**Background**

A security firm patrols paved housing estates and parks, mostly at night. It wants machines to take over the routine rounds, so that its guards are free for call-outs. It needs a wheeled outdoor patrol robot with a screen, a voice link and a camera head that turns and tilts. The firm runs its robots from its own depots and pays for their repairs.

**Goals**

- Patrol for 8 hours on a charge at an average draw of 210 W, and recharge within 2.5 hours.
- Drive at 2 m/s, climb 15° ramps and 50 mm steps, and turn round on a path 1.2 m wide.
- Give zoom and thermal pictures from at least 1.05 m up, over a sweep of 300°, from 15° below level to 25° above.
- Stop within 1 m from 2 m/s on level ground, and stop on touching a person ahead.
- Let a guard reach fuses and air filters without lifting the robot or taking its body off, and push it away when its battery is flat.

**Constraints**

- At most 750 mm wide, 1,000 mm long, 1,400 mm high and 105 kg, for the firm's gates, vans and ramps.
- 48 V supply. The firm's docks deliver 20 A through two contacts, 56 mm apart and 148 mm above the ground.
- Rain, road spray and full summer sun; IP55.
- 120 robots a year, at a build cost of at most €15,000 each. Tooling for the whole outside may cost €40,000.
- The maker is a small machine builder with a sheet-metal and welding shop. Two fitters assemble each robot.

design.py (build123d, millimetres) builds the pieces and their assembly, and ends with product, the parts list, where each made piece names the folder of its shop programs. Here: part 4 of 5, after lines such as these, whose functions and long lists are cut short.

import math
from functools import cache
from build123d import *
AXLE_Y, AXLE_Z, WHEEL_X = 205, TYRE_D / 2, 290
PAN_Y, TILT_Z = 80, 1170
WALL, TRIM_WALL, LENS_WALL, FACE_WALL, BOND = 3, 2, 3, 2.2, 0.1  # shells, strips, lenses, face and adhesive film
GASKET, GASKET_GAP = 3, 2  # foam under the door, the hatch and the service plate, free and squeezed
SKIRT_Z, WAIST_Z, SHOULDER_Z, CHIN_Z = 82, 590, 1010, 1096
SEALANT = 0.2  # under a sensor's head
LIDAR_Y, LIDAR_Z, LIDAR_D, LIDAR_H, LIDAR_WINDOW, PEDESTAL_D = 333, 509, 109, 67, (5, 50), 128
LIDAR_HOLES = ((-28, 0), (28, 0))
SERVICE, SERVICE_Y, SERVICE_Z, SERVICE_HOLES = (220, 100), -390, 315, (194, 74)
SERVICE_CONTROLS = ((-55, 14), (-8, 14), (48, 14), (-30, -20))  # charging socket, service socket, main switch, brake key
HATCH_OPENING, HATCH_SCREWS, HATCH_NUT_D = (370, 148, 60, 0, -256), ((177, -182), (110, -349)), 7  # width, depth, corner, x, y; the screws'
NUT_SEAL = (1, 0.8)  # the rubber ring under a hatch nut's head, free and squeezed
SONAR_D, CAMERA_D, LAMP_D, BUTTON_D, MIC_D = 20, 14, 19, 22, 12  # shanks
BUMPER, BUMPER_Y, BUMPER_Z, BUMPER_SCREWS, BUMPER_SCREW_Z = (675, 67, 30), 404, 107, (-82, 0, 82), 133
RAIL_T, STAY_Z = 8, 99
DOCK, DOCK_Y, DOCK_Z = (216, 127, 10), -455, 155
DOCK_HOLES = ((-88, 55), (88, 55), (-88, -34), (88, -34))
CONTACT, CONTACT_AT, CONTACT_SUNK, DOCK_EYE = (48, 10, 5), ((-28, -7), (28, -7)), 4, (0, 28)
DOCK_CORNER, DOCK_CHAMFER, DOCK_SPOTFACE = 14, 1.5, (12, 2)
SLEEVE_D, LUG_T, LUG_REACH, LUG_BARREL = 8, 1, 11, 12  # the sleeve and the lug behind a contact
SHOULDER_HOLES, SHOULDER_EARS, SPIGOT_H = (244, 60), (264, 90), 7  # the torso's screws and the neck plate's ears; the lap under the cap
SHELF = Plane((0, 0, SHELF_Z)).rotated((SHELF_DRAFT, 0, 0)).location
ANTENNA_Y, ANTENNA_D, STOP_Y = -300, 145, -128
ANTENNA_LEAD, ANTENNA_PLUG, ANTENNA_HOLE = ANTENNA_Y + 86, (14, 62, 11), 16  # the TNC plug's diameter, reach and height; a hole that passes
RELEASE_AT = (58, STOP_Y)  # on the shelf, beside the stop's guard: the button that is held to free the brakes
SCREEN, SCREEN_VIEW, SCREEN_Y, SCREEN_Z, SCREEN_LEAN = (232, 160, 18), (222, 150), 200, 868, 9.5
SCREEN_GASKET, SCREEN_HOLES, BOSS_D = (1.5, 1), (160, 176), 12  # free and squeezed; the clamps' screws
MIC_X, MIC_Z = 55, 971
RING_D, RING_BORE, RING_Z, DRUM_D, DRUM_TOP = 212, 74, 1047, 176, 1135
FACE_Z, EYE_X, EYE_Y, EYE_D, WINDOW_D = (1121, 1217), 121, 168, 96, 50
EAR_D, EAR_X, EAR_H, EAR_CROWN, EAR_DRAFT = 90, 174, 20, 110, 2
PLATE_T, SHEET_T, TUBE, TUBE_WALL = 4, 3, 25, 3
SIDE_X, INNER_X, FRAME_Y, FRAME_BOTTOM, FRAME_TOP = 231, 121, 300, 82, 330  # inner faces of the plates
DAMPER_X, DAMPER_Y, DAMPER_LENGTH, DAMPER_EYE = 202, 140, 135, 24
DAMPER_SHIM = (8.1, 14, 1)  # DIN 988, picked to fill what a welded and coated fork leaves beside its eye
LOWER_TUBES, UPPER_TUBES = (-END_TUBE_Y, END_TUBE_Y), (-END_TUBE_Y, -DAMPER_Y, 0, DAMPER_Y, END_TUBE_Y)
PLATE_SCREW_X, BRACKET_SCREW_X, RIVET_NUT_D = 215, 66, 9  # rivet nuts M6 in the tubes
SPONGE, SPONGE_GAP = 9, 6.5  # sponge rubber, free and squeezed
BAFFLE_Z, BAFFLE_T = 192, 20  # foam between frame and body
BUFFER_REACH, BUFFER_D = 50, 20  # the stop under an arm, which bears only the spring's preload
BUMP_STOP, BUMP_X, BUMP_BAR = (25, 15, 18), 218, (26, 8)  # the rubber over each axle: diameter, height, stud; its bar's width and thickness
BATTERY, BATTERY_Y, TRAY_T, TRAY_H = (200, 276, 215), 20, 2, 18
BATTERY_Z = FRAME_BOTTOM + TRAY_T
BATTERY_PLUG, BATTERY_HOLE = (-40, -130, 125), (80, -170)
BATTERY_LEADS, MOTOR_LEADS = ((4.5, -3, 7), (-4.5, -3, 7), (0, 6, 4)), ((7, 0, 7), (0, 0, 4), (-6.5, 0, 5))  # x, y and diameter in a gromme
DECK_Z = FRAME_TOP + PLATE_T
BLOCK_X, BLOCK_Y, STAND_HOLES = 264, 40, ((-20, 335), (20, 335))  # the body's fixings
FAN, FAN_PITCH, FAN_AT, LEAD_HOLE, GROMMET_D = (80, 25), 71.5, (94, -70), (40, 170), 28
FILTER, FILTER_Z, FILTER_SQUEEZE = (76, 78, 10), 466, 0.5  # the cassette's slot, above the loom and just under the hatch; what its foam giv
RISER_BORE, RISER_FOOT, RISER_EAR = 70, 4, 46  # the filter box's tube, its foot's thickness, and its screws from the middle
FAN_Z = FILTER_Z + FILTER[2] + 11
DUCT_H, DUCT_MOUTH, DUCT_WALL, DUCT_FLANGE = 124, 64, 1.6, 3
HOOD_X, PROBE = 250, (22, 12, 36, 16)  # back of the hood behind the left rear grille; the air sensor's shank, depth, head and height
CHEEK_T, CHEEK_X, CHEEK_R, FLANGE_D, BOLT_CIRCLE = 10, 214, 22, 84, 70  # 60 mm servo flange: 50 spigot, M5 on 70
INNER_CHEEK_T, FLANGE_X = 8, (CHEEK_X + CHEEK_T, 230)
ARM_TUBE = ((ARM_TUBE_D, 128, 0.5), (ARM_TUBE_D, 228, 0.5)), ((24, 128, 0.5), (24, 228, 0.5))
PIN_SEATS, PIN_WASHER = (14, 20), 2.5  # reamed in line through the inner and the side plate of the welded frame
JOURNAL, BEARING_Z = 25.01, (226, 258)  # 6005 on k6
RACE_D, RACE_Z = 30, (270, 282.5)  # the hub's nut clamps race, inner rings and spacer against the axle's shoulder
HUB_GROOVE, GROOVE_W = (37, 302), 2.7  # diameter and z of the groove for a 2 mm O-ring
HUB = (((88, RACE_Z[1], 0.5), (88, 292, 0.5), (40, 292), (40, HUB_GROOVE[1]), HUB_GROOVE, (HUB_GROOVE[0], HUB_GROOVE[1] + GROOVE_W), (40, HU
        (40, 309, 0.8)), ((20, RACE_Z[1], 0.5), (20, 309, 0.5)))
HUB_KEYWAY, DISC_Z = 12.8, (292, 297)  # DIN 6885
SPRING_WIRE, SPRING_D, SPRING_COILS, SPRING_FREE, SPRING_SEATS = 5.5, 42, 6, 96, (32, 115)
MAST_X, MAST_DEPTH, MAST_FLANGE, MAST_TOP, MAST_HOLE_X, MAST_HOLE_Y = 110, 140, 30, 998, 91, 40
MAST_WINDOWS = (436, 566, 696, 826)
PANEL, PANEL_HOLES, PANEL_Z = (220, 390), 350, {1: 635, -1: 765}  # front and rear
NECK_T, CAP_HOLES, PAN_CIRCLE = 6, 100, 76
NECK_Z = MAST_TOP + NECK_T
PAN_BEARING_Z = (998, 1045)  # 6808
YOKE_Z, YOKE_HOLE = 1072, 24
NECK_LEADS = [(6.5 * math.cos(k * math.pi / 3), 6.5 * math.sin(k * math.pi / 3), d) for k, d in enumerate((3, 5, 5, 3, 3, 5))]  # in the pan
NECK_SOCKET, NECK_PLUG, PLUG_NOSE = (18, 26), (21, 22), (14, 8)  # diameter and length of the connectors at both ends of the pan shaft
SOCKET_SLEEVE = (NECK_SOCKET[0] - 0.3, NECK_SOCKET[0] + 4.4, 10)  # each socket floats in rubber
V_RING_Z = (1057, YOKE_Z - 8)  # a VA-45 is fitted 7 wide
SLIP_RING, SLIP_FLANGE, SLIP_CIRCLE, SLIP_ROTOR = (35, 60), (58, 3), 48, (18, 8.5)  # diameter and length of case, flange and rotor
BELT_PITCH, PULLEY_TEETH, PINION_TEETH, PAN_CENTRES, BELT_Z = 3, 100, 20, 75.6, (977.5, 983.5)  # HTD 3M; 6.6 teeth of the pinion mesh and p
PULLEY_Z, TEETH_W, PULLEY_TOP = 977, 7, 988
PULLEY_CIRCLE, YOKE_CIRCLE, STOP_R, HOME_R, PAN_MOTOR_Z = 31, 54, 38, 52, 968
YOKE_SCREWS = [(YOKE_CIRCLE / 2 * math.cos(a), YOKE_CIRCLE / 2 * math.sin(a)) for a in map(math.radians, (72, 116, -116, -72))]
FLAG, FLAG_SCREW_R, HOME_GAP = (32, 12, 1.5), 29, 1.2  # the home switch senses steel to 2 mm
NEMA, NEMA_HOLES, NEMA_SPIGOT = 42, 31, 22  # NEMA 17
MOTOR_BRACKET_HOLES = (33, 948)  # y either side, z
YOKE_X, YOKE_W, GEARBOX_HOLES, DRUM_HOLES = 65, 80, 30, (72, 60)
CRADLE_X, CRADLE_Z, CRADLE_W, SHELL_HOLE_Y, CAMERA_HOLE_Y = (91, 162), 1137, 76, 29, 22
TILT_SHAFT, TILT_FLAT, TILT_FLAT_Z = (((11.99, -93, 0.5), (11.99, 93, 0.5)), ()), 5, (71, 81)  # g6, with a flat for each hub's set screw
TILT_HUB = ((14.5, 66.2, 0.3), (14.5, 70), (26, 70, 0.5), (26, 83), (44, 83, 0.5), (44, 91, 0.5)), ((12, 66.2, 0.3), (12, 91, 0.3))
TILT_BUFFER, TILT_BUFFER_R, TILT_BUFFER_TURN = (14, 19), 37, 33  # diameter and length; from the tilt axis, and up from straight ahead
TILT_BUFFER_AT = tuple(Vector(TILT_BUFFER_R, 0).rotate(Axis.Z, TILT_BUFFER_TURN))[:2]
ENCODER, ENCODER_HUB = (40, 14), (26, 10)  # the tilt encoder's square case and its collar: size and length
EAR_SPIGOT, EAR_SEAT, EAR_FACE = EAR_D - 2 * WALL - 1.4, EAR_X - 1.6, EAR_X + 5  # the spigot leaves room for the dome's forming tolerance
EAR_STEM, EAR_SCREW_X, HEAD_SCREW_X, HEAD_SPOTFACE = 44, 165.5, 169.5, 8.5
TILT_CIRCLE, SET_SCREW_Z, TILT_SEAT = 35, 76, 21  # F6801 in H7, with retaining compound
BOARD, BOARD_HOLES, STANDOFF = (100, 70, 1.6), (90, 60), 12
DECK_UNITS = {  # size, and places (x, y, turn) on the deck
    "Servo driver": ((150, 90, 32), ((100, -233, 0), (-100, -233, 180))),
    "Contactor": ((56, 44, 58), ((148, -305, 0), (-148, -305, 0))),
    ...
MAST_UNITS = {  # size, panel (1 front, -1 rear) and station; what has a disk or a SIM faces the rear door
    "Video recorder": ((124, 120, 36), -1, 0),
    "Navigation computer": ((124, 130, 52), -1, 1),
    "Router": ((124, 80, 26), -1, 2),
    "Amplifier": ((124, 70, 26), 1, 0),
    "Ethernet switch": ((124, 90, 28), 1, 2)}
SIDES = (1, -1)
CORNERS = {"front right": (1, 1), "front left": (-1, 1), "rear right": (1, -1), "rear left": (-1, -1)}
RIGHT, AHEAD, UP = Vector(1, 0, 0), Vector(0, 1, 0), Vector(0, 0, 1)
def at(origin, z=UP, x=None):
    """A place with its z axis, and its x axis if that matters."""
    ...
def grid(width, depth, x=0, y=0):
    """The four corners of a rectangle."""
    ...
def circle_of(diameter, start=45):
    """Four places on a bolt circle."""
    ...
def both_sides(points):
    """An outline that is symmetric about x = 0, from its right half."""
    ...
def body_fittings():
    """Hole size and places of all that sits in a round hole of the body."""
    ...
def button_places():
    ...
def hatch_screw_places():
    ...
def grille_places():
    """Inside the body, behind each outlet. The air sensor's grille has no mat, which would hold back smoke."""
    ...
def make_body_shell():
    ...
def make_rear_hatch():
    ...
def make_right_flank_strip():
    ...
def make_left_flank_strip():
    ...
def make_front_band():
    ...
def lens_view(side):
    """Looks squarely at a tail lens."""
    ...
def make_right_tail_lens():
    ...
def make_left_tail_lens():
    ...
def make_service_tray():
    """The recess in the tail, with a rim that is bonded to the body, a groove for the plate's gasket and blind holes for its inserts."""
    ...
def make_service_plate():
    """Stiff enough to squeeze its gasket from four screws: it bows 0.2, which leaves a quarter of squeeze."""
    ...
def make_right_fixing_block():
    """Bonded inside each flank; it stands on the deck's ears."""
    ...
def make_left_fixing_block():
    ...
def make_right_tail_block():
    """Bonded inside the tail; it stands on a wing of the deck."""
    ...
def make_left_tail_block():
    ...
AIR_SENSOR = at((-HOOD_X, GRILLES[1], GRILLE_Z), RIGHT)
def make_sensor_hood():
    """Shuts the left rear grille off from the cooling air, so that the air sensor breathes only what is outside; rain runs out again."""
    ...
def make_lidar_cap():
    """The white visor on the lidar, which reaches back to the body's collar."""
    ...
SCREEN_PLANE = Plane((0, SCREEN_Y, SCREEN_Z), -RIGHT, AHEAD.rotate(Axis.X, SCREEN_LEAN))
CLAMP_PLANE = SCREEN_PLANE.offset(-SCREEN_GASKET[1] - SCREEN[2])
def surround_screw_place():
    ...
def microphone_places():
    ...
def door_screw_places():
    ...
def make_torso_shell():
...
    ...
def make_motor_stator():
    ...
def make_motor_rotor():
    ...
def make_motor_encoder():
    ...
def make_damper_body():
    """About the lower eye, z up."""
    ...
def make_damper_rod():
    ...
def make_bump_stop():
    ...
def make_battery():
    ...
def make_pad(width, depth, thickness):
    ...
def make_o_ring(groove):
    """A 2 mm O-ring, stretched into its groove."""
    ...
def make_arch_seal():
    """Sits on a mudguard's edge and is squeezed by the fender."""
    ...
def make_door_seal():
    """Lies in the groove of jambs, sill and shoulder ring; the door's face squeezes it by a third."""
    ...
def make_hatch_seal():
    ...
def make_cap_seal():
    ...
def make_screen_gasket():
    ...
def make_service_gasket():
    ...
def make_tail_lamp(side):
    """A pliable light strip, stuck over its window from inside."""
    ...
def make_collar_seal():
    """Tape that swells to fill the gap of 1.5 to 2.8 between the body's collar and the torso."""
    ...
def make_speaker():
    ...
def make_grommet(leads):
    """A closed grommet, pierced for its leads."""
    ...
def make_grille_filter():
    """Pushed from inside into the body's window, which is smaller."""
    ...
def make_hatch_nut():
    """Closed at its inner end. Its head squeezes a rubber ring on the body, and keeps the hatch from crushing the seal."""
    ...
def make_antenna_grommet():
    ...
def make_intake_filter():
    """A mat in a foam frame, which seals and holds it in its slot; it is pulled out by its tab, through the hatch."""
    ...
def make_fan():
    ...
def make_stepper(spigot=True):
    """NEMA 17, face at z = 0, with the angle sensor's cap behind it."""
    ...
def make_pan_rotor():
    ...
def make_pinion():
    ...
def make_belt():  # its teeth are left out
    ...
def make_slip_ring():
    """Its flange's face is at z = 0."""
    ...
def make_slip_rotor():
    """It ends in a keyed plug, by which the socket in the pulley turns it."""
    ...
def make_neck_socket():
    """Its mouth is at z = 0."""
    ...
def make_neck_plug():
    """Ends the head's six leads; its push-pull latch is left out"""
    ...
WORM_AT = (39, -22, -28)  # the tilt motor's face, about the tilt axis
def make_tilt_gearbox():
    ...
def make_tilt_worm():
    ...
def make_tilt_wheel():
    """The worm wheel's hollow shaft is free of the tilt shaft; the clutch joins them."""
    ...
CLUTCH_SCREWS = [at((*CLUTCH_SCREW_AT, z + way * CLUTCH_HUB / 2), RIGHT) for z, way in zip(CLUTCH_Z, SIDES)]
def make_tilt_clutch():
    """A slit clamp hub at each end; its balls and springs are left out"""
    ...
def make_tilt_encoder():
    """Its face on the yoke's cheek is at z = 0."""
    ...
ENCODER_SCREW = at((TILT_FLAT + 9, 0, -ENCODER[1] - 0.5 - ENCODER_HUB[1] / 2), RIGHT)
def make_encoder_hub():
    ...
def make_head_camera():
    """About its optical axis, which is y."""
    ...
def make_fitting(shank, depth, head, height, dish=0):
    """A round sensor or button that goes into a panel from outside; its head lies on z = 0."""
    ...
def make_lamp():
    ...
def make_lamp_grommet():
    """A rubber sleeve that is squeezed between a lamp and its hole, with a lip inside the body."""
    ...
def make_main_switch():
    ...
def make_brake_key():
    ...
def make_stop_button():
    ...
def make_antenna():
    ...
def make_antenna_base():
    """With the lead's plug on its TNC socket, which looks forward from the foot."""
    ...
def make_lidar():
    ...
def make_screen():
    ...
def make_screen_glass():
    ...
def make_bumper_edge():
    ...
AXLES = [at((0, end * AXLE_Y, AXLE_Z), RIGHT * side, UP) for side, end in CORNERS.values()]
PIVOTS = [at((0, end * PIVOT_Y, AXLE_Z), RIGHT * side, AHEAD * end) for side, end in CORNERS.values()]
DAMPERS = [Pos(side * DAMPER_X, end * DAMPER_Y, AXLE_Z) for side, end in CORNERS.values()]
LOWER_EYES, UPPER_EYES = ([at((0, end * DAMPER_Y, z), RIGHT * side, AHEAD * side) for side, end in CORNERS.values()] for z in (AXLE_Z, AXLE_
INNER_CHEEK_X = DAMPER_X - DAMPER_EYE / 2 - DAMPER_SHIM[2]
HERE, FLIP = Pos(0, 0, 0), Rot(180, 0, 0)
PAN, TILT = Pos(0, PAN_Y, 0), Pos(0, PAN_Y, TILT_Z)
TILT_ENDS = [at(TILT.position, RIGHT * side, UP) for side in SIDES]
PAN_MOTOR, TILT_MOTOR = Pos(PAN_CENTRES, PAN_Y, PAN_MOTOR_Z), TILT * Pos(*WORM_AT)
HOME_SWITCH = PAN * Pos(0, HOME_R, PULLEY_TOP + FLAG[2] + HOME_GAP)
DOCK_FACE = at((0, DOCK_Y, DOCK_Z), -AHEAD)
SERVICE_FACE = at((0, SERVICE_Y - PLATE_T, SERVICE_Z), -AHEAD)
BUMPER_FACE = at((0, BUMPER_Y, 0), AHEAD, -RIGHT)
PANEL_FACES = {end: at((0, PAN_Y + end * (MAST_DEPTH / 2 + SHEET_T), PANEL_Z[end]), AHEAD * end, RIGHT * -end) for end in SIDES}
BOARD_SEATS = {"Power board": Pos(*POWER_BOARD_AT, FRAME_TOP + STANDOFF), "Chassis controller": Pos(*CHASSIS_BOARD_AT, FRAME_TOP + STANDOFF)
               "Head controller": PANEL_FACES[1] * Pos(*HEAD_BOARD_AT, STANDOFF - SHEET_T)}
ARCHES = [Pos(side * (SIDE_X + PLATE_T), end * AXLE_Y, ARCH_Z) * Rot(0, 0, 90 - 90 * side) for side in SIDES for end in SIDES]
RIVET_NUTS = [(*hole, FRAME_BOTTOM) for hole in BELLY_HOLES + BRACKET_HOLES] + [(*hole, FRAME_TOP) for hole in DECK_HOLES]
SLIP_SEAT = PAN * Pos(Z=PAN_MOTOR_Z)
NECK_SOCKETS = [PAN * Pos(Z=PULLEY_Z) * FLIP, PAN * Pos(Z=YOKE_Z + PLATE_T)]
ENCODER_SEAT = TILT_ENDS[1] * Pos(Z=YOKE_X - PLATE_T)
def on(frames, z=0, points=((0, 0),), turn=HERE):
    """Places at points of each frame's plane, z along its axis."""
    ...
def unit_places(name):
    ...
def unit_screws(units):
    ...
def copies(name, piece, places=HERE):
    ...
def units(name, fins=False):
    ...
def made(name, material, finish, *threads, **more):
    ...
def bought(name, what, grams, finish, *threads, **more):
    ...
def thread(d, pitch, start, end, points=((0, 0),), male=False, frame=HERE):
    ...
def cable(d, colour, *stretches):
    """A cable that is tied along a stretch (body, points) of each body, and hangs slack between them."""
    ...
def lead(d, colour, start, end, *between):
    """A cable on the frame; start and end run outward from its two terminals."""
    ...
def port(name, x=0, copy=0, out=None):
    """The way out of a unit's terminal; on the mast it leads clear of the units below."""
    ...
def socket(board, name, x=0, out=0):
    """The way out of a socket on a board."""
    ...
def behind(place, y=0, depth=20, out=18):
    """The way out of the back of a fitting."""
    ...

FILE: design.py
def torso_cables():
    def through_mast(side, start, z):
        """From the front panel round an upright, and in through its window."""
        x, last = side * (MAST_X + 25), Vector(start[-1])
        return [*start, (side * (MAST_X - 10), last.Y, last.Z), (x, PAN_Y + 70, last.Z), (x, PAN_Y, z)]
    def round_mast(side, start, end):
        """From a terminal on the rear panel to one on the front panel."""
        a, b = Vector(start[-1]), Vector(end[-1])
        return start, end, (side * 85, a.Y, a.Z), (side * (MAST_X + 34), 5, a.Z), (side * (MAST_X + 34), PAN_Y + 75, b.Z), (side * 95, b.Y, b.Z)
    def head(name, out):
        return socket("Head controller", name, out=out)
    def switch(x, out=128):
        return port("Ethernet switch", x, out=out)
    low, high = MAST_WINDOWS[-2:]
    cables = [
        lead(4, "green", *round_mast(-1, port("Navigation computer", -18), head("computer", 34))),
        lead(5, "blue", *round_mast(1, port("Navigation computer", 14), switch(44))),
        lead(5, "blue", *round_mast(-1, port("Video recorder", -50), switch(-52))), lead(5, "blue", *round_mast(-1, port("Router", -50, out=130), switch(-36))),
        lead(5, "blue", port("Amplifier", 10), switch(10, 136)),
        lead(5, "black", behind(SCREEN_PLANE.location * Pos(-40, 0), depth=SCREEN[2], out=90), port("Navigation computer", 52), (60, 90, 812), (135, 90, 812), (135, -10, 790), (100, -73, 780)),
        *(lead(3, "white", behind(place, depth=12), port("Amplifier", side * 52, out=124), (side * 100, 162, MIC_Z), (side * 100, 162, 570), (side * 100, 204, 520))
          for side, place in zip(SIDES, on(microphone_places(), SEALANT))),
        lead(5, "black", [PAN_MOTOR.position - UP * 60, (PAN_CENTRES, PAN_Y, low + 8)], through_mast(1, head("pan motor", 22), low + 8)),
        lead(3, "grey", [PAN_MOTOR.position - Vector(10, -6, 60), (PAN_CENTRES - 10, PAN_Y + 6, low)], through_mast(1, head("pan sensor", 16), low)),
        lead(3, "grey", [HOME_SWITCH.position + UP * 28, (0, PAN_Y + HOME_R, 1034)], head("home", 28),
             (-36, PAN_Y + HOME_R, 1034), (-36, 156, 1020), (-36, 156, 960), (-105, 158, 860), (-105, 158, 720), (-105, 191, 678))]
    # Six leads end on the slip ring. They go on between the sockets in the hollow pan shaft, and from the neck plug; four cross to the head.
    bore = [Vector(x, PAN_Y + y) for x, y, _ in NECK_LEADS]
    lower, upper = (place.position.Z for place in NECK_SOCKETS)
    def about_tilt(side, *points):
        return [(side * x, PAN_Y + y, TILT_Z + z) for x, y, z in points]
    def across_pan(k, colour, start, on_neck, on_head=()):
        d = NECK_LEADS[k][2]
        return [cable(d, colour, ("frame", [*start, bore[k] + UP * start[-1][2], bore[k] + UP * (PAN_MOTOR_Z - SLIP_RING[1])])),
                cable(d, colour, ("neck", [bore[k] + UP * (lower + NECK_SOCKET[1]), bore[k] + UP * (upper - NECK_SOCKET[1])])),
                cable(d, colour, ("neck", [bore[k] + UP * (upper + NECK_PLUG[1]), bore[k] + UP * on_neck[0][2], *on_neck]), *([("head", on_head)] if on_head else []))]
    x, y, _ = WORM_AT
    cables += across_pan(5, "black", through_mast(-1, head("tilt motor", 22), low + 8), about_tilt(1, (0, -63, -50), (x, -63, -50), (x, y - NEMA / 2, -50)))
    x, y = YOKE_X - PLATE_T - ENCODER[1] / 2, NECK_LEADS[4][1]
    cables += across_pan(4, "grey", through_mast(-1, head("tilt sensor", 16), low), about_tilt(-1, (x, y, -56), (x, y, -ENCODER[0] / 2)))
    # These four cross along the tilt axis, in a bow from a tie over the clutch to one on each camera: tilting changes the ties' distance by 5 mm at most.
    for side, camera, lamp, name in ((1, 1, 0, "right lamp"), (-1, 2, 3, "left lamp")):
        cables += across_pan(camera, "blue", through_mast(side, switch(side * 28), high - 8), about_tilt(side, (2.6, 38, -52), (2.6, 38, 30)),
                             about_tilt(side, (112, 44, 36), (112, -78, 36), (112, -78, 0), (112, -55, 0)))
        cables += across_pan(lamp, "white", through_mast(side, head(name, 28), low - 8), about_tilt(side, (2, 45, -60), (2, 45, 30)),
                             about_tilt(side, (120, 50, 36), (120, 0, 36), (149, 0, 36), (149, 0, 0), (EAR_FACE, 0, 0)))
    return cables


if __name__ == "__main__":
    fitted = {name: places for name, (_, places) in body_fittings().items()}
    panels = list(PANEL_FACES.values())
    buffers = [at((side * SIDE_X, *buffer_centre(end)), RIGHT * -side) for side, end in CORNERS.values()]
    bump_bars = [at((0, end * BUMP_AT.X, BUMP_AT.Y), UP, RIGHT * side) for side, end in CORNERS.values()]
    tilt_buffers = [TILT * at((side * YOKE_X, *TILT_BUFFER_AT), RIGHT * side) for side in SIDES]
    ears = [ear_plane(side).location for side in SIDES]
    eyes = [at((side * EYE_X, EYE_Y, TILT_Z), AHEAD) for side in SIDES]
    ear_holes = [(end * SHELL_HOLE_Y, 0) for end in SIDES]
    bracket_holes = [(PAN_Y + end * MOTOR_BRACKET_HOLES[0], MOTOR_BRACKET_HOLES[1]) for end in SIDES]
    bumper_holes = [(x, BUMPER_SCREW_Z) for x in BUMPER_SCREWS]
    controls, side_view = on(SERVICE_FACE, 0, SERVICE_CONTROLS), Plane.YZ.location
    contacts, fans = on(DOCK_FACE, 0, CONTACT_AT, FLIP), on(HERE, 0, both_sides([FAN_AT]))
    clamps = CLAMP_PLANE.location * FLIP
    lidar_seat, antenna_seat = Pos(0, LIDAR_Y, LIDAR_Z), SHELF * Pos(0, ANTENNA_Y)

    assembly = Compound(children=[
        # frame
        *copies("Side plate", make_side_plate(), on(side_view, SIDE_X) + on(side_view, -SIDE_X - PLATE_T)),  # Side plate
        *copies("Inner plate", make_inner_plate(), on(side_view, INNER_X) + on(side_view, -INNER_X - PLATE_T)),  # Inner plate
        *copies("Cross tube", make_cross_tube(), [Pos(0, y, FRAME_BOTTOM + TUBE / 2) * FLIP for y in LOWER_TUBES] + [Pos(0, y, FRAME_TOP - TUBE / 2) for y in UPPER_TUBES]),  # Cross tube
        *copies("Stub tube", make_stub_tube(), on(HERE, FRAME_BOTTOM + TUBE / 2, STUBS, FLIP)),  # Stub tube
        *copies("Rivet nut", make_turned(((RIVET_NUT_D, -14, 0.6), (RIVET_NUT_D, 0)), ((6, -14), (6, -4), (7, -4), (7, 0))), [Pos(*p) * (HERE if p[2] == FRAME_TOP else FLIP) for p in RIVET_NUTS]),  # Rivet nut
        *copies("Bulkhead", make_bulkhead(), [at((0, end * FRAME_Y, (FRAME_TOP + FRAME_BOTTOM) / 2), AHEAD * end) for end in SIDES]),  # Bulkhead
        *copies("Mudguard", make_mudguard(), ARCHES),  # Mudguard
        *copies("Arch seal", make_arch_seal(), ARCHES),  # Arch seal
        *copies("Front baffle", make_front_baffle(), Pos(Z=BAFFLE_Z)),  # Front baffle
        *copies("Rear baffle", make_rear_baffle(), Pos(Z=BAFFLE_Z)),  # Rear baffle
        *copies("Side baffle", make_side_baffle(), [Pos(Z=BAFFLE_Z) * Rot(0, 0, -90 * side) for side in SIDES]),  # Side baffle
        *copies("Damper lug", make_damper_lug(), [eye * Pos(Z=x) for eye in UPPER_EYES for x in (INNER_CHEEK_X - PLATE_T, CHEEK_X)]),  # Damper lug
        *copies("Bump bar", make_bump_bar(), bump_bars),  # Bump bar
        *copies("Bump stop", make_bump_stop(), on(bump_bars, 0, [(BUMP_X, 0)])),  # Bump stop
        *copies("Jack pad", make_jack_pad(), on(HERE, FRAME_BOTTOM, JACK_POINTS, FLIP)),  # Jack pad
        *copies("Battery tray", make_battery_tray(), Pos(0, BATTERY_Y, BATTERY_Z - TRAY_T)),  # Battery tray
        *copies("Battery", make_battery(), Pos(0, BATTERY_Y, BATTERY_Z)),  # Battery
        *copies("Battery pad", make_pad(BATTERY[0] - 20, 16, SPONGE), [Pos(0, y, FRAME_TOP - TUBE) for y in (0, DAMPER_Y)]),  # Battery pad
        *copies("Belly plate", make_belly_plate(), Pos(Z=FRAME_BOTTOM - SHEET_T)),  # Belly plate
        *copies("Belly screw", make_button_screw(6, 16), on(HERE, FRAME_BOTTOM - SHEET_T, BELLY_HOLES, FLIP)),  # Belly screw
        *copies("Nose bracket", make_nose_bracket()),  # Nose bracket
        *copies("Tail bracket", make_tail_bracket()),  # Tail bracket
        *copies("Bracket screw", make_button_screw(6, 16), on(HERE, FRAME_BOTTOM - PLATE_T, BRACKET_HOLES, FLIP)),  # Bracket screw
        *copies("Bumper rail", make_bumper_rail(), on(BUMPER_FACE, -RAIL_T)),  # Bumper rail
        *copies("Bumper stay", make_bumper_stay(), [Pos(Z=STAY_Z), Pos(Z=STAY_Z + PLATE_T) * Rot(0, 180, 0)]),  # Bumper stay
        *copies("Bumper edge", make_bumper_edge(), BUMPER_FACE * Pos(0, BUMPER_Z)),  # Bumper edge
        *copies("Bumper screw", make_button_screw(6, 20), on(BUMPER_FACE, 0, bumper_holes)),  # Bumper screw
        *copies("Bumper nut", make_locknut(6), on(BUMPER_FACE, -RAIL_T - PLATE_T, bumper_holes, FLIP)),  # Bumper nut
        *copies("Charging plate", make_charging_plate(), DOCK_FACE),  # Charging plate
        *copies("Charging plate screw", make_button_screw(4, 12), on(DOCK_FACE, DOCK[2] - DOCK_SPOTFACE[1], DOCK_HOLES)),  # Charging plate screw
        *copies("Charging contact", make_charging_contact(), on(DOCK_FACE, DOCK[2] - CONTACT_SUNK, CONTACT_AT)),  # Charging contact
        *copies("Contact sleeve", make_ring(4.3, SLEEVE_D, DOCK[2] - CONTACT_SUNK), on(DOCK_FACE, 0, CONTACT_AT)),  # Contact sleeve
        *copies("Contact lug", make_lug(), contacts),  # Contact lug
        *copies("Contact washer", make_ring(4.3, 9, 0.5), on(contacts, LUG_T)),  # Contact washer
        *copies("Contact screw", make_button_screw(4, 12), on(contacts, LUG_T + 0.5)),  # Contact screw
        *copies("Dock sensor", make_fitting(SONAR_D - BOND, 9, 27, 2, 16), on(DOCK_FACE, DOCK[2], [DOCK_EYE])),  # Dock sensor
        # corners
        *copies("Arm tube", make_arm_tube(), PIVOTS),  # Arm tube
        *copies("Outer cheek", make_outer_cheek(), on(PIVOTS, CHEEK_X)),  # Outer cheek
        *copies("Inner cheek", make_inner_cheek(), on(PIVOTS, INNER_CHEEK_X - INNER_CHEEK_T)),  # Inner cheek
        *copies("Pivot bush", make_pivot_bush(), [p * end for p in PIVOTS for end in (Pos(Z=ARM_TUBE[0][0][1]), Pos(Z=ARM_TUBE[0][1][1]) * FLIP)]),  # Pivot bush
        *copies("Pivot pin", make_pivot_pin(), PIVOTS),  # Pivot pin
        *copies("Pivot washer", make_ring(13, 24, PIN_WASHER), on(PIVOTS, INNER_X, turn=FLIP)),  # Pivot washer
        *copies("Pivot nut", make_locknut(12), on(PIVOTS, INNER_X - PIN_WASHER, turn=FLIP)),  # Pivot nut
        *copies("Buffer", make_turned(((BUFFER_D, 0), (BUFFER_D, 19, 1)), ((8, 0), (8, 15), (0, 15))), buffers),  # Buffer
        *copies("Buffer screw", make_button_screw(8, 16), on(buffers, -PLATE_T, turn=FLIP)),  # Buffer screw
        *copies("Damper body", make_damper_body(), DAMPERS),  # Damper body
        *copies("Damper rod", make_damper_rod(), DAMPERS),  # Damper rod
        *copies("Spring seat", make_ring(30, SPRING_D, 6, SPRING_SEATS[0] - 6), DAMPERS),  # Spring seat
        *copies("Spring", make_spring(), on(DAMPERS, SPRING_SEATS[0])),  # Spring
        *copies("Lower damper shim", make_ring(*DAMPER_SHIM), on(LOWER_EYES, INNER_CHEEK_X)),  # Lower damper shim
        *copies("Lower damper bolt", make_hex_bolt(8, 55), on(LOWER_EYES, CHEEK_X + CHEEK_T)),  # Lower damper bolt
        *copies("Lower damper nut", make_locknut(8), on(LOWER_EYES, INNER_CHEEK_X - INNER_CHEEK_T, turn=FLIP)),  # Lower damper nut
        *copies("Upper damper shim", make_ring(*DAMPER_SHIM), on(UPPER_EYES, INNER_CHEEK_X)),  # Upper damper shim
        *copies("Upper damper bolt", make_cap_screw(8, 45), on(UPPER_EYES, CHEEK_X + PLATE_T)),  # Upper damper bolt
        *copies("Upper damper nut", make_locknut(8), on(UPPER_EYES, INNER_CHEEK_X - PLATE_T, turn=FLIP)),  # Upper damper nut
        *copies("Bearing housing", make_bearing_housing(), AXLES),  # Bearing housing
        *copies("Housing screw", make_cap_screw(5, 25), on(AXLES, FLANGE_X[1], circle_of(BOLT_CIRCLE))),  # Housing screw
        *copies("Wheel bearing", make_ring(32.6, 47, 12), [axle * Pos(Z=z) for axle in AXLES for z in BEARING_Z]),  # Wheel bearing
        *copies("Wheel bearing inner ring", make_ring(25, 32, 12), [axle * Pos(Z=z) for axle in AXLES for z in BEARING_Z]),  # Wheel bearing inner ring
        *copies("Axle", make_axle(), AXLES),  # Axle
        *copies("Bearing spacer", make_bearing_spacer(), AXLES),  # Bearing spacer
        *copies("Seal race", make_ring(25, RACE_D, RACE_Z[1] - RACE_Z[0]), on(AXLES, RACE_Z[0])),  # Seal race
        *copies("Axle seal", make_ring(RACE_D, 47, 7), on(AXLES, 274)),  # Axle seal
        *copies("Hub key", make_key(), AXLES),  # Hub key
        *copies("Wheel hub", make_wheel_hub(), AXLES),  # Wheel hub
        *copies("Hub washer", make_ring(17, 30, 3), on(AXLES, HUB[0][-1][1])),  # Hub washer
        *copies("Hub nut", make_locknut(16), on(AXLES, HUB[0][-1][1] + 3)),  # Hub nut
        *copies("Hub O-ring", make_o_ring(HUB_GROOVE), AXLES),  # Hub O-ring
        *copies("Hub cap", make_hub_cap(), AXLES),  # Hub cap
        *copies("Rim", make_rim(), on(AXLES, WHEEL_X)),  # Rim
        *copies("Tyre", make_tyre(), on(AXLES, WHEEL_X)),  # Tyre
        *copies("Wheel bolt", make_hex_bolt(8, 16), on(AXLES, DISC_Z[1], circle_of(BOLT_CIRCLE))),  # Wheel bolt
        *copies("Reducer case", make_reducer_case(), AXLES),  # Reducer case
        *copies("Reducer sun", make_reducer_sun(), AXLES),  # Reducer sun
        *copies("Reducer output", make_reducer_output(), AXLES),  # Reducer output
        *copies("Motor stator", make_motor_stator(), AXLES),  # Motor stator
        *copies("Motor rotor", make_motor_rotor(), AXLES),  # Motor rotor
        *copies("Motor brake", make_ring(10.2, 58, 28, 44), AXLES),  # Motor brake
        *copies("Motor encoder", make_motor_encoder(), AXLES),  # Motor encoder
        *copies("Motor screw", make_cap_screw(5, 16), on(AXLES, 130, circle_of(BOLT_CIRCLE), FLIP)),  # Motor screw
        # deck
        *copies("Deck plate", make_deck_plate(), Pos(Z=FRAME_TOP)),  # Deck plate
        *copies("Deck screw", make_cap_screw(6, 16), on(HERE, DECK_Z, DECK_HOLES)),  # Deck screw
        *copies("Deck nut", make_clinch_nut(6), on(HERE, FRAME_TOP, MAST_HOLES, FLIP)),  # Deck nut
        *copies("Deck standoff", make_ring(3, 4.2, STANDOFF), on(HERE, FRAME_TOP, DECK_STANDOFFS)),  # Deck standoff
        *copies("Grommet", make_grommet(MOTOR_LEADS), [Pos(x, y, FRAME_TOP) * Rot(0, 0, 180 * (x < 0)) for x, y in GROMMET_HOLES[:4]]),  # Grommet
        *copies("Battery grommet", make_grommet(BATTERY_LEADS), Pos(*BATTERY_HOLE, FRAME_TOP)),  # Battery grommet
        *copies("Power board", make_power_board(), BOARD_SEATS["Power board"]),  # Power board
        *copies("Chassis controller", make_chassis_controller(), BOARD_SEATS["Chassis controller"]),  # Chassis controller
        *copies("Head controller", make_head_controller(), BOARD_SEATS["Head controller"]),  # Head controller
        *copies("Board screw", make_cap_screw(3, 8), on(list(BOARD_SEATS.values()), BOARD[2], grid(*BOARD_HOLES))),  # Board screw
        *units("Servo driver", fins=True),  # Servo driver
        *units("Contactor"),  # Contactor
        *units("Main fuse"),  # Main fuse
        *units("Converter 24 V", fins=True),  # Converter 24 V
        *units("Converter 12 V", fins=True),  # Converter 12 V
        *units("Converter 5 V", fins=True),  # Converter 5 V
        *units("Earth bar"),  # Earth bar
        *units("Safety relay"),  # Safety relay
        *units("Release battery"),  # Release battery
        *units("Brake terminal"),  # Brake terminal
        *units("Inertial unit"),  # Inertial unit
        *units("Fuse block"),  # Fuse block
        *units("Body connector"),  # Body connector
        *units("Brake chopper", fins=True),  # Brake chopper
        *units("Precharge resistor"),  # Precharge resistor
        *copies("Speaker", make_speaker(), unit_places("Speaker")),  # Speaker
        *copies("Deck unit screw", make_cap_screw(4, 8), unit_screws(DECK_UNITS)),  # Deck unit screw
        *copies("Filter box", make_filter_box(), on(fans, DECK_Z)),  # Filter box
        *copies("Filter box screw", make_button_screw(4, 10), on(fans, DECK_Z + RISER_FOOT, RISER_SCREWS)),  # Filter box screw
        *copies("Fan insert", make_insert(4), on(HERE, FAN_Z, FAN_HOLES)),  # Fan insert
        *copies("Fan", make_fan(), on(fans, FAN_Z)),  # Fan
        *copies("Fan screw", make_cap_screw(4, 35), on(HERE, FAN_Z + FAN[1] + DUCT_FLANGE, FAN_HOLES)),  # Fan screw
        *copies("Intake filter", make_intake_filter(), on(fans, FILTER_Z)),  # Intake filter
        *copies("Air duct", make_air_duct(), on(fans, FAN_Z + FAN[1])),  # Air duct
        # mast and pan drive
        *copies("Mast upright", make_mast_upright(), [at((side * MAST_X, PAN_Y, (MAST_TOP + DECK_Z) / 2), RIGHT * -side, AHEAD * -side) for side in SIDES]),  # Mast upright
        *copies("Foot bar", make_foot_bar(), on(PAN, DECK_Z + SHEET_T, [(side * MAST_HOLE_X, 0) for side in SIDES])),  # Foot bar
        *copies("Mast screw", make_cap_screw(6, 16), on(HERE, DECK_Z + SHEET_T + PLATE_T, MAST_HOLES)),  # Mast screw
        *copies("Mast top nut", make_clinch_nut(6), on(HERE, MAST_TOP - SHEET_T, MAST_HOLES, FLIP)),  # Mast top nut
        *copies("Mast side nut", make_clinch_nut(5), [at((side * MAST_HOLE_X, PAN_Y + end * (MAST_DEPTH / 2 - SHEET_T), z), AHEAD * -end) for side in SIDES for end in SIDES for z in panel_hole_heights(end)]),  # Mast side nut
        *copies("Mast panel", make_mast_panel(), on(panels, -SHEET_T)),  # Mast panel
        *copies("Panel screw", make_cap_screw(5, 10), on(panels, 0, grid(2 * MAST_HOLE_X, PANEL_HOLES))),  # Panel screw
        *copies("Panel standoff", make_ring(3, 4.2, STANDOFF), on(BOARD_SEATS["Head controller"], -STANDOFF, grid(*BOARD_HOLES))),  # Panel standoff
        *units("Ethernet switch"),  # Ethernet switch
        *units("Navigation computer", fins=True),  # Navigation computer
        *units("Amplifier", fins=True),  # Amplifier
        *units("Video recorder", fins=True),  # Video recorder
        *units("Router"),  # Router
        *copies("Mast unit screw", make_cap_screw(4, 8), unit_screws(MAST_UNITS)),  # Mast unit screw
        *copies("Mast unit nut", make_clinch_nut(4), on(unit_screws(MAST_UNITS), -2 - SHEET_T, turn=FLIP)),  # Mast unit nut
        *copies("Neck plate", make_neck_plate(), on(PAN, MAST_TOP)),  # Neck plate
        *copies("Neck screw", make_cap_screw(6, 16), on(HERE, NECK_Z, MAST_HOLES)),  # Neck screw
        *copies("Pan housing", make_pan_housing(), PAN),  # Pan housing
        *copies("Pan housing screw", make_cap_screw(5, 12), on(PAN, NECK_Z + 6, circle_of(PAN_CIRCLE))),  # Pan housing screw
        *copies("Pan bearing", make_ring(45.6, 52, 7), [PAN * Pos(Z=z) for z in PAN_BEARING_Z]),  # Pan bearing
        *copies("Pan bearing inner ring", make_ring(40, 45.4, 7), [PAN * Pos(Z=z) for z in PAN_BEARING_Z]),  # Pan bearing inner ring
        *copies("Pan shaft", make_pan_shaft(), PAN),  # Pan shaft
        *copies("Pan spacer", make_pan_spacer(), PAN),  # Pan spacer
        *copies("Neck seal", make_turned(((RING_BORE + 8, -8), (RING_BORE + 8, -WALL), (RING_BORE + 1, -WALL), (RING_BORE + 1, 0), (66, 1.5)), ((61.2, -8), (61.2, 1.5))), on(PAN, RING_Z)),  # Neck seal
        *copies("Bearing cover", make_bearing_cover(), PAN),  # Bearing cover
        *copies("V-ring", make_turned(((55, -0.8), (47, 3.5), (54, 3.5), (52, 7)), ((53.5, -0.8), (43, 1.5), (43, 7))), on(PAN, V_RING_Z[0])),  # V-ring

        *copies("Pan pulley", make_pan_pulley(), PAN),  # Pan pulley
        *copies("Pulley screw", make_cap_screw(4, 25), on(PAN, PULLEY_Z, circle_of(PULLEY_CIRCLE), FLIP)),  # Pulley screw
        *copies("Stop peg", make_turned(((6, 0, 0.5), (6, 20, 0.5))), on(PAN, PULLEY_Z, [(0, STOP_R)])),  # Stop peg
        *copies("Pan stop", make_turned(((6, -10, 0.5), (6, 0, 0.5))), on(PAN, NECK_Z, [(0, -STOP_R)])),  # Pan stop
        *copies("Home flag", make_home_flag(), on(PAN, PULLEY_TOP)),  # Home flag
        *copies("Flag screw", make_button_screw(4, 10), on(PAN, PULLEY_TOP + FLAG[2], [(0, FLAG_SCREW_R)])),  # Flag screw
        *copies("Home switch", make_ring(0, 8, 28), HOME_SWITCH),  # Home switch
        *copies("Home switch nut", make_nut(8, 13, 4), on(PAN, NECK_Z, [(0, HOME_R)])),  # Home switch nut
        *copies("Motor bracket", make_motor_bracket(), PAN),  # Motor bracket
        *copies("Motor bracket screw", make_cap_screw(5, 16), on(side_view, MAST_X, bracket_holes)),  # Motor bracket screw
        *copies("Motor bracket nut", make_locknut(5), on(side_view, MAST_X - 2 * SHEET_T, bracket_holes, FLIP)),  # Motor bracket nut
        *copies("Pan motor", make_stepper(), PAN_MOTOR),  # Pan motor
        *copies("Pan rotor", make_pan_rotor(), PAN_MOTOR),  # Pan rotor
        *copies("Pan pinion", make_pinion(), PAN_MOTOR),  # Pan pinion
        *copies("Pan motor screw", make_cap_screw(3, 8), on(PAN_MOTOR, SHEET_T, grid(NEMA_HOLES, NEMA_HOLES))),  # Pan motor screw
        *copies("Pan belt", make_belt(), PAN),  # Pan belt
        *copies("Slip ring", make_slip_ring(), SLIP_SEAT),  # Slip ring
        *copies("Slip rotor", make_slip_rotor(), SLIP_SEAT),  # Slip rotor
        *copies("Slip ring screw", make_cap_screw(4, 10), on(SLIP_SEAT, -SLIP_FLANGE[1], circle_of(SLIP_CIRCLE), FLIP)),  # Slip ring screw
        *copies("Slip ring nut", make_clinch_nut(4), on(SLIP_SEAT, SHEET_T, circle_of(SLIP_CIRCLE))),  # Slip ring nut
        *copies("Rotor sleeve", make_ring(*SOCKET_SLEEVE), on(PAN, PULLEY_Z + 2)),  # Rotor sleeve
        *copies("Socket sleeve", make_ring(*SOCKET_SLEEVE), on(PAN, YOKE_Z - 2, turn=FLIP)),  # Socket sleeve
        *copies("Neck socket", make_neck_socket(), NECK_SOCKETS),  # Neck socket
        # neck and head
        *copies("Neck drum", make_neck_drum(), PAN),  # Neck drum
        *copies("Yoke", make_yoke(), on(PAN, YOKE_Z)),  # Yoke
        *copies("Neck plug", make_neck_plug(), NECK_SOCKETS[1]),  # Neck plug
        *copies("Yoke screw", make_cap_screw(5, 12), on(PAN, YOKE_Z + PLATE_T, YOKE_SCREWS)),  # Yoke screw
        *copies("Drum screw", make_tapping_screw(), on(PAN, YOKE_Z + PLATE_T, grid(*DRUM_HOLES))),  # Drum screw
        *copies("Tilt gearbox", make_tilt_gearbox(), TILT),  # Tilt gearbox
        *copies("Tilt motor", make_stepper(spigot=False), TILT_MOTOR),  # Tilt motor
        *copies("Tilt worm", make_tilt_worm(), TILT_MOTOR),  # Tilt worm
        *copies("Tilt wheel", make_tilt_wheel(), TILT_ENDS[0]),  # Tilt wheel
        *copies("Tilt clutch", make_tilt_clutch(), TILT_ENDS[0]),  # Tilt clutch
        *copies("Clutch screw", make_cap_screw(3, 16), [TILT_ENDS[0] * screw for screw in CLUTCH_SCREWS]),  # Clutch screw
        *copies("Gearbox screw", make_cap_screw(4, 12), on(TILT_ENDS[0], YOKE_X, grid(GEARBOX_HOLES, GEARBOX_HOLES))),  # Gearbox screw
        *copies("Tilt bearing", make_turned(((21, -3.9), (21, 0), (23, 0), (23, 1.1)), ((15.2, -3.9), (15.2, 1.1))), on(TILT_ENDS, YOKE_X)),  # Tilt bearing
        *copies("Tilt bearing inner ring", make_ring(12, 15, 5, -3.9), on(TILT_ENDS, YOKE_X)),  # Tilt bearing inner ring
        *copies("Tilt shaft", make_tilt_shaft(), TILT_ENDS[0]),  # Tilt shaft
        *copies("Tilt hub", make_tilt_hub(), TILT_ENDS),  # Tilt hub
        *copies("Tilt stop", make_tilt_stop(), [TILT * side_view * Pos(Z=side * (TILT_HUB[0][3][1] - PLATE_T / 2) - PLATE_T / 2) for side in SIDES]),  # Tilt stop
        *copies("Tilt buffer", make_turned(((TILT_BUFFER[0], 0), (*TILT_BUFFER, 0.5)), ((5, 0), (5, 12), (0, 12))), tilt_buffers),  # Tilt buffer
        *copies("Tilt buffer screw", make_button_screw(5, 12), on(tilt_buffers, -PLATE_T, turn=FLIP)),  # Tilt buffer screw
        *copies("Tilt encoder", make_tilt_encoder(), ENCODER_SEAT),  # Tilt encoder
        *copies("Encoder hub", make_encoder_hub(), ENCODER_SEAT),  # Encoder hub
        *copies("Encoder set screw", make_set_screw(), ENCODER_SEAT * ENCODER_SCREW),  # Encoder set screw
        *copies("Encoder screw", make_cap_screw(4, 12), on(ENCODER_SEAT, PLATE_T, grid(GEARBOX_HOLES, GEARBOX_HOLES))),  # Encoder screw
        *copies("Hub set screw", make_set_screw(), [TILT * Pos(side * SET_SCREW_Z, 0, TILT_FLAT + 8) for side in SIDES]),  # Hub set screw
        *copies("Cradle", make_cradle(), [TILT, TILT * Rot(0, 0, 180)]),  # Cradle
        *copies("Cradle screw", make_button_screw(4, 16), on(TILT_ENDS, CRADLE_X[0] + SHEET_T, circle_of(TILT_CIRCLE))),  # Cradle screw
        *copies("Cradle nut", make_clinch_nut(4), on(ears, CRADLE_X[1] - SHEET_T, ear_holes, FLIP)),  # Cradle nut
        *copies("Lead bush", make_turned(((9.3, -2.8, 0.4), (9.3, 0), (12, 0), (12, 1)), ((7, -2.8), (7, 1))), on(ears, CRADLE_X[1] - SHEET_T, turn=FLIP)),  # Lead bush
        *copies("Thermal camera", make_head_camera(), TILT * Pos(EYE_X, 0)),  # Thermal camera
        *copies("Zoom camera", make_head_camera(), TILT * Pos(-EYE_X, 0)),  # Zoom camera
        *copies("Chin plate", make_chin_plate(), on(PAN, CRADLE_Z - TRIM_WALL) + on(PAN, CRADLE_Z, turn=Rot(0, 180, 0))),  # Chin plate
        *copies("Camera screw", make_button_screw(4, 12), on(PAN, CRADLE_Z - TRIM_WALL, grid(2 * EYE_X, 2 * CAMERA_HOLE_Y), FLIP)),  # Camera screw
        *copies("Head shell", make_head_shell()),  # Head shell
        *copies("Ear base", make_ear_base(), ears),  # Ear base
        *copies("Head screw", make_button_screw(4, 16), on(ears, HEAD_SCREW_X, ear_holes)),  # Head screw
        *copies("Face panel", make_face_panel()),  # Face panel
        *copies("Germanium window", make_ring(0, WINDOW_D - 1, 2, BOND), eyes[0]),  # Germanium window
        *copies("Glass window", make_ring(0, WINDOW_D - 1, 2, BOND), eyes[1]),  # Glass window
        *copies("Eye bezel", make_eye_bezel(), eyes),  # Eye bezel
        *copies("Alarm lamp", make_turned(((40, 0), (40, 7, 2))), on(ears, EAR_FACE)),  # Alarm lamp
        *copies("Lamp carrier", make_lamp_carrier(), ears),  # Lamp carrier
        *copies("Ear screw", make_cap_screw(3, 25), [ear * EAR_SCREW for ear in ears]),  # Ear screw
        *copies("Ear", make_ear(), on(ears, EAR_X + BOND)),  # Ear
        # body
        *copies("Body shell", make_body_shell()),  # Body shell
        *copies("Grille filter", make_grille_filter(), grille_places()),  # Grille filter
        *copies("Collar seal", make_collar_seal()),  # Collar seal
        *copies("Right fixing block", make_right_fixing_block()),  # Right fixing block
        *copies("Left fixing block", make_left_fixing_block()),  # Left fixing block
        *copies("Right tail block", make_right_tail_block()),  # Right tail block
        *copies("Left tail block", make_left_tail_block()),  # Left tail block
        *copies("Block insert", make_insert(5), on(HERE, DECK_Z, BLOCK_HOLES, FLIP)),  # Block insert
        *copies("Block washer", make_ring(5.3, 10, 1), on(HERE, FRAME_TOP, BLOCK_HOLES, FLIP)),  # Block washer
        *copies("Block screw", make_cap_screw(5, 12), on(HERE, FRAME_TOP - 1, BLOCK_HOLES, FLIP)),  # Block screw
        *copies("Sensor hood", make_sensor_hood()),  # Sensor hood
        *copies("Air sensor", make_fitting(*PROBE), AIR_SENSOR),  # Air sensor
        *copies("Rear hatch", make_rear_hatch()),  # Rear hatch
        *copies("Hatch seal", make_hatch_seal()),  # Hatch seal
        *copies("Hatch nut", make_hatch_nut(), on(hatch_screw_places(), -WALL - GASKET_GAP)),  # Hatch nut
        *copies("Hatch nut seal", make_ring(HATCH_NUT_D, 11, NUT_SEAL[0]), on(hatch_screw_places(), -WALL - GASKET_GAP)),  # Hatch nut seal
        *copies("Hatch screw", make_button_screw(4, 16), on(hatch_screw_places(), 0.05)),  # Hatch screw
        *copies("Lidar stand", make_lidar_stand()),  # Lidar stand
        *copies("Stand nut", make_clinch_nut(5), on(HERE, DECK_Z + SHEET_T, STAND_HOLES)),  # Stand nut
        *copies("Stand screw", make_cap_screw(5, 12), on(HERE, FRAME_TOP, STAND_HOLES, FLIP)),  # Stand screw
        *copies("Lidar", make_lidar(), lidar_seat),  # Lidar
        *copies("Lidar window", make_ring(LIDAR_D - 8, LIDAR_D - 1, LIDAR_WINDOW[1] - LIDAR_WINDOW[0], LIDAR_WINDOW[0]), lidar_seat),  # Lidar window
        *copies("Lidar screw", make_cap_screw(5, 16), on(lidar_seat, -WALL - SHEET_T, LIDAR_HOLES, FLIP)),  # Lidar screw
        *copies("Lidar cap", make_lidar_cap(), lidar_seat),  # Lidar cap
        *copies("Right flank strip", make_right_flank_strip()),  # Right flank strip
        *copies("Left flank strip", make_left_flank_strip()),  # Left flank strip
        *copies("Front band", make_front_band()),  # Front band
        *copies("Band screw", make_button_screw(4, 12), fitted["band screws"]),  # Band screw
        *copies("Band nut", make_locknut(4), on(fitted["band screws"], -TRIM_WALL - BOND - WALL - 0.1, turn=FLIP)),  # Band nut
        *copies("Right tail lens", make_right_tail_lens(), lens_view(1).location),  # Right tail lens
        *copies("Left tail lens", make_left_tail_lens(), lens_view(-1).location),  # Left tail lens
        *copies("Lamp grommet", make_lamp_grommet(), fitted["head lamps"]),  # Lamp grommet
        *copies("Head lamp", make_lamp(), fitted["head lamps"]),  # Head lamp
        *copies("Right tail lamp", make_tail_lamp(1)),  # Right tail lamp
        *copies("Left tail lamp", make_tail_lamp(-1)),  # Left tail lamp
        *copies("Sonar", make_fitting(SONAR_D - BOND, 20, 24, 2, 15), on(fitted["sonars"] + fitted["flank sonars"], BOND)),  # Sonar
        *copies("End camera", make_fitting(CAMERA_D - BOND, 20, 17, 2, 9), on(fitted["end cameras"], SEALANT)),  # End camera
        *copies("Side camera", make_fitting(BUTTON_D - BOND, 20, 62, 5, 24), on(fitted["side cameras"], SEALANT)),  # Side camera
        *copies("Deck button", make_fitting(BUTTON_D, 20, 26, 3, 17), button_places()),  # Deck button
        *copies("Button nut", make_nut(22, 25, 3), on(button_places(), -WALL - 0.1, turn=FLIP)),  # Button nut
        *copies("Service tray", make_service_tray()),  # Service tray
        *copies("Service insert", make_insert(4), on(SERVICE_FACE, -PLATE_T, grid(*SERVICE_HOLES))),  # Service insert
        *copies("Service gasket", make_service_gasket(), on(SERVICE_FACE, -PLATE_T - GASKET_GAP)),  # Service gasket
        *copies("Service plate", make_service_plate(), on(SERVICE_FACE, -PLATE_T)),  # Service plate
        *copies("Service screw", make_button_screw(4, 12), on(SERVICE_FACE, 0, grid(*SERVICE_HOLES))),  # Service screw
        *copies("Charging socket", make_fitting(22, 25, 30, 14, 18), controls[0]),  # Charging socket
        *copies("Service socket", make_fitting(22, 25, 28, 10, 16), controls[1]),  # Service socket
        *copies("Main switch", make_main_switch(), controls[2]),  # Main switch
        *copies("Brake key", make_brake_key(), controls[3]),  # Brake key
        *copies("Panel nut", make_nut(22, 27, 4), on(controls, -PLATE_T, turn=FLIP) + on(SHELF, -WALL, [(0, STOP_Y), RELEASE_AT], FLIP)),  # Panel nut
        # torso
        *copies("Torso shell", make_torso_shell()),  # Torso shell
        *copies("Shoulder ring", make_shoulder_ring()),  # Shoulder ring
        *copies("Torso washer", make_ring(5.3, 10, 1), on(PAN, SHOULDER_Z, grid(*SHOULDER_HOLES))),  # Torso washer
        *copies("Torso screw", make_cap_screw(5, 16), on(PAN, SHOULDER_Z + 1, grid(*SHOULDER_HOLES))),  # Torso screw
        *copies("Cap seal", make_cap_seal()),  # Cap seal
        *copies("Torso cap", make_torso_cap()),  # Torso cap
        *copies("Cap post", make_post(RING_Z - WALL - NECK_Z), on(PAN, NECK_Z, grid(CAP_HOLES, CAP_HOLES))),  # Cap post
        *copies("Cap screw", make_button_screw(4, 10), on(PAN, RING_Z + 0.05, grid(CAP_HOLES, CAP_HOLES))),  # Cap screw
        *copies("Screen surround", make_screen_surround()),  # Screen surround
        *copies("Screen", make_screen(), on(SCREEN_PLANE.location, -SCREEN_GASKET[1])),  # Screen
        *copies("Screen glass", make_screen_glass(), on(SCREEN_PLANE.location, -SCREEN_GASKET[1])),  # Screen glass
        *copies("Screen gasket", make_screen_gasket(), SCREEN_PLANE.location),  # Screen gasket
        *copies("Screen insert", make_insert(4), on(clamps, 0, grid(*SCREEN_HOLES))),  # Screen insert
        *copies("Screen clamp", make_screen_clamp(), on(clamps, 0, [(side * SCREEN_HOLES[0] / 2, 0) for side in SIDES])),  # Screen clamp
        *copies("Screen screw", make_button_screw(4, 10), on(clamps, SHEET_T, grid(*SCREEN_HOLES))),  # Screen screw
        *copies("Surround screw", make_button_screw(4, 12), surround_screw_place()),  # Surround screw
        *copies("Surround nut", make_locknut(4), on(surround_screw_place(), -TRIM_WALL - BOND - WALL - 0.05, turn=FLIP)),  # Surround nut
        *copies("Microphone", make_fitting(MIC_D - BOND, 12, 18, 4), on(microphone_places(), SEALANT)),  # Microphone
        *copies("Right door jamb", make_right_door_jamb()),  # Right door jamb
        *copies("Left door jamb", make_left_door_jamb()),  # Left door jamb
        *copies("Door sill", make_door_sill()),  # Door sill
        *copies("Door insert", make_insert(4), on(door_screw_places(), -WALL - 2 * BOND)),  # Door insert
        *copies("Rear door", make_rear_door()),  # Rear door
        *copies("Door seal", make_door_seal()),  # Door seal
        *copies("Antenna grommet", make_antenna_grommet(), SHELF * Pos(0, ANTENNA_LEAD)),  # Antenna grommet
        *copies("Door screw", make_button_screw(4, 12), on(door_screw_places(), 0.05)),  # Door screw
        *copies("Antenna nut", make_locknut(12), on(antenna_seat, -WALL, turn=FLIP)),  # Antenna nut
        *copies("Antenna stud", make_turned(((12, -21, 1), (12, 0), (24, 0), (24, 2), (15.88, 2), (15.88, 16, 1))), antenna_seat),  # Antenna stud
        *copies("Antenna base", make_antenna_base(), antenna_seat),  # Antenna base
        *copies("Antenna", make_antenna(), antenna_seat),  # Antenna
        *copies("Stop button", make_stop_button(), SHELF * Pos(0, STOP_Y)),  # Stop button
        *copies("Release button", make_fitting(BUTTON_D, 20, 26, 3, 17), SHELF * Pos(*RELEASE_AT)),  # Release button
        *copies("Stop guard", make_stop_guard(), SHELF),  # Stop guard
    ])

    STEEL, ARM_STEEL, BAR, SHEET = "mild steel S235", "structural steel S355", "aluminium 6061-T6", "aluminium 5052-H32"
    WHITE, GREY, DARK, BLACK = "#f4f5f6 paint", "#6b6e73 paint", "#2c2d30 paint", "black paint"
    SERVO = "brushless servo motor 48 V 250 W, 0.8 Nm at 3000 rpm, 60 mm flange, with spring brake (24 V, 0.8 Nm) and 1024-line optical encoder"
    REDUCER = "planetary reducer 60 mm, two stages, 20:1, with keyed input"
    DAMPER = "coil-over damper, 135 mm between eyes, 30 mm stroke"
    SHIM = "shim ring DIN 988 8 x 14, 0.1 to 2 thick as needed"
    WHEEL = "wheel with tyre 280 x 90, four bolts on 70"
    STEPPER = "stepper motor NEMA 17, 24 V 1.5 A 0.55 Nm, with magnetic angle sensor"
    WORM = "sealed worm gearbox 30:1 with stepper motor NEMA 17, 24 V 1.5 A 0.55 Nm"
    ANGLE = "absolute magnetic hollow-shaft encoder, 12 mm bore, 14 bit, IP65, 5 V"
    LIDAR, LCD, GNSS = "3D lidar, 16 lines, 12 V 9 W", "sunlight LCD 10.1 inch with cover glass, 12 V 8 W", "GNSS survey antenna, 5/8-11 mount"
    HEADS = {"Hatch screw": WHITE, **dict.fromkeys(("Bumper screw", "Band screw", "Surround screw", "Door screw", "Service screw", "Ear screw"), "stainless steel"),
             **dict.fromkeys(("Belly screw", "Bracket screw", "Charging plate screw", "Contact screw", "Contact washer", "Buffer screw", "Upper damper bolt",
                              "Housing screw", "Motor screw", "Cap screw", "Yoke screw", "Camera screw"), "black zinc flake")}
    SLIP = "capsule slip ring 35 mm with flange, and a keyed plug on its rotor: two Ethernet lines and 12 ways of 2 A"
    corners = list(enumerate(CORNERS.items()))

    product = {
        "name": "Outdoor security patrol robot",
        "yearly": 120,
        "pieces": {
            **made("Side plate", STEEL, BLACK), **made("Inner plate", STEEL, BLACK), **made("Cross tube", STEEL, BLACK),
            **made("Damper lug", STEEL, BLACK), **made("Stub tube", STEEL, BLACK), **made("Battery tray", SHEET, BLACK),
            **made("Front baffle", "foam", "black rubber"), **made("Rear baffle", "foam", "black rubber"), **made("Side baffle", "foam", "black rubber"),
            **made("Foot bar", STEEL, "zinc steel"), **made("Home flag", STEEL, "zinc steel"), **made("Pan spacer", BAR, "aluminium"),
            **made("Nose bracket", STEEL, BLACK), **made("Tail bracket", STEEL, BLACK), **made("Bumper rail", STEEL, BLACK),
            **made("Bulkhead", STEEL, BLACK), **made("Mudguard", STEEL, BLACK), **made("Belly plate", SHEET, BLACK), **made("Deck plate", SHEET, "aluminium"),
            **made("Charging plate", "ABS", "white plastic"), **made("Charging contact", "brass C260", "nickel"),
            **made("Arm tube", STEEL, GREY), **made("Outer cheek", ARM_STEEL, GREY), **made("Inner cheek", STEEL, GREY),
            **made("Pivot bush", "acetal (POM)", "white plastic"), **made("Pivot pin", "stainless steel 303", "stainless steel"),
            **made("Spring", "spring steel", "#c0281e paint"),
            **made("Bearing housing", BAR, "aluminium"), **made("Axle", "steel C45", "zinc steel"), **made("Wheel hub", "steel C45", "zinc steel"),
            **made("Hub cap", "acetal (POM)", "black plastic"),
            **made("Power board", "FR4", "green plastic"), **made("Chassis controller", "FR4", "green plastic"), **made("Head controller", "FR4", "green plastic"),
            **made("Mast upright", SHEET, "aluminium"), **made("Mast panel", SHEET, "aluminium"), **made("Neck plate", BAR, "aluminium"),
            **made("Motor bracket", SHEET, "aluminium"), **made("Lidar stand", SHEET, "aluminium"),
            **made("Pan housing", BAR, "aluminium"), **made("Pan shaft", BAR, "aluminium"), **made("Pan pulley", BAR, "aluminium"),
            **made("Yoke", SHEET, BLACK), **made("Cradle", SHEET, BLACK), **made("Chin plate", SHEET, BLACK),
            **made("Tilt shaft", "stainless steel 303", "stainless steel"), **made("Tilt hub", BAR, "aluminium"),
            **made("Body shell", "ABS", WHITE), **made("Torso shell", "ABS", WHITE), **made("Rear door", "ABS", WHITE),
            **made("Right flank strip", "PC", "#4b4d4e paint"), **made("Left flank strip", "PC", "#4b4d4e paint"), **made("Front band", "PC", "#18181c plastic"),
            **made("Right tail lens", "PC", "#6e0f1c plastic"), **made("Left tail lens", "PC", "#6e0f1c plastic"), **made("Ear", "PC", "#1c1260 plastic"),
            **made("Head shell", "ABS", WHITE), **made("Ear base", "ABS", "black plastic"),
            **made("Face panel", "ASA", GREY), **made("Neck drum", "ASA", DARK), **made("Torso cap", "ABS", DARK),
            **made("Screen surround", "ASA", GREY), **made("Stop guard", "ASA", WHITE),
            **made("Lidar cap", "ASA", WHITE), **made("Service tray", "PETG", WHITE), **made("Service plate", SHEET, BLACK),
            **made("Right fixing block", "ASA", "white plastic"), **made("Left fixing block", "ASA", "white plastic"),
            **made("Right door jamb", "PETG", "white plastic"), **made("Left door jamb", "PETG", "white plastic"),
            **made("Door sill", "PETG", "white plastic"), **made("Shoulder ring", "PETG", "white plastic"), **made("Screen clamp", SHEET, "aluminium"),
            **made("Right tail block", "ASA", "white plastic"), **made("Left tail block", "ASA", "white plastic"), **made("Sensor hood", "ASA", "black plastic"),
            **made("Rear hatch", "ABS", WHITE), **made("Air duct", "PETG", "black plastic"), **made("Eye bezel", "ASA", "#8b8e93 paint"),
            **made("Bumper stay", STEEL, BLACK), **made("Bearing spacer", STEEL, "zinc steel"), **made("Bearing cover", BAR, "aluminium"),
            **made("Bump bar", STEEL, BLACK), **made("Jack pad", STEEL, BLACK), **made("Tilt stop", STEEL, "zinc steel"),
            **made("Filter box", "PETG", "black plastic"), **made("Lamp carrier", "ABS", "black plastic"),

            **bought("Battery", "LiFePO4 battery pack 48 V 40 Ah, 16 cells in a sealed case, with protection board, thermistor and CAN", 17500, "#24405f plastic"),
            **bought("Bumper edge", "foam-filled safety switch edge 675 mm, 67 deep, two channels, self-adhesive", 600, "black rubber", material="rubber EPDM"),
            **bought("Buffer", "rubber-sleeved steel stop 20 x 19, M8 female", 26, "black rubber", thread(8, 1.25, 0, 15), material="steel"),
            **bought("Rivet nut", "knurled steel rivet nut M6, flush head, for a 9 mm hole", 4, "zinc steel", thread(6, 1, -4, -14)),
            **bought("Battery pad", "self-adhesive EPDM sponge strip 16 x 9", 4, "black rubber", material="foam"),
            **bought("Arch seal", "EPDM sponge edge seal for 1 mm sheet, with adhesive", 10, "black rubber", material="foam"),
            **bought("Door seal", "EPDM sponge tape 6 x 3", 4, "#8a8d90 plastic", material="foam"),
            **bought("Cap seal", "EPDM sponge tape 6 x 3", 3, "#8a8d90 plastic", material="foam"),
            **bought("Hatch seal", "EPDM sponge tape 9 x 3", 5, "black rubber", material="foam"),
            **bought("Screen gasket", "EPDM sponge tape 5 x 1.5", 2, "black rubber", material="foam"),
            **bought("Service gasket", "soft EPDM sponge tape 6 x 3", 2, "black rubber", material="foam"),
            **bought("Hatch nut", "closed-end rivet nut M4 for plastics, large flat head, for a 7 mm hole", 1, "aluminium", thread(4, 0.7, -4, -13.5)),
            **bought("Hatch nut seal", "EPDM sealing washer 7 x 11 x 1", 0.1, "black rubber", material="rubber EPDM"),
            **bought("Bump stop", "rubber buffer 25 x 15, 70 Shore A, on a steel plate with stud M6 x 18", 18, "black rubber", thread(6, 1, 0, BUMP_STOP[2], male=True), material="rubber NR"),
            **bought("Tilt buffer", "rubber-sleeved steel stop 14 x 19, M5 female", 12, "black rubber", thread(5, 0.8, 0, 12), material="steel"),
            **bought("Contact sleeve", "tinned brass spacer 8 x 4.3 x 6", 2, "nickel", material="brass C260"),
            **bought("Contact lug", "angled cable lug M4, 4 mm2, tinned", 3, "nickel", material="copper"),
            **bought("Collar seal", "expanding sealing tape, 8 wide, for gaps of 1 to 3", 4, "grey plastic", material="foam"),
            **bought("Intake filter", "filter cassette for 80 mm fans: water-repellent mat in a foam frame, with pull tab", 5, "black plastic", material="foam"),
            **bought("Grille filter", "water-repellent open-cell filter mat 62 x 34 x 8", 1, "black plastic", material="foam"),
            **bought("Hub O-ring", "O-ring 36 x 2", 1, "black rubber", material="rubber NBR"),
            **bought("Neck seal", "pipe grommet for a 62 mm pipe in a 74 mm hole", 18, "black rubber", material="rubber EPDM"),
            **bought("Antenna grommet", "split push-in grommet for a 4 mm lead in a 16 mm hole", 2, "black rubber", material="rubber EPDM"),
            **bought("Damper body", DAMPER, 130, "blackened steel"), **bought("Damper rod", DAMPER, 110, "chrome", thread(30, 1.5, SPRING_SEATS[0] - 8, SPRING_SEATS[0] + 2, male=True)),
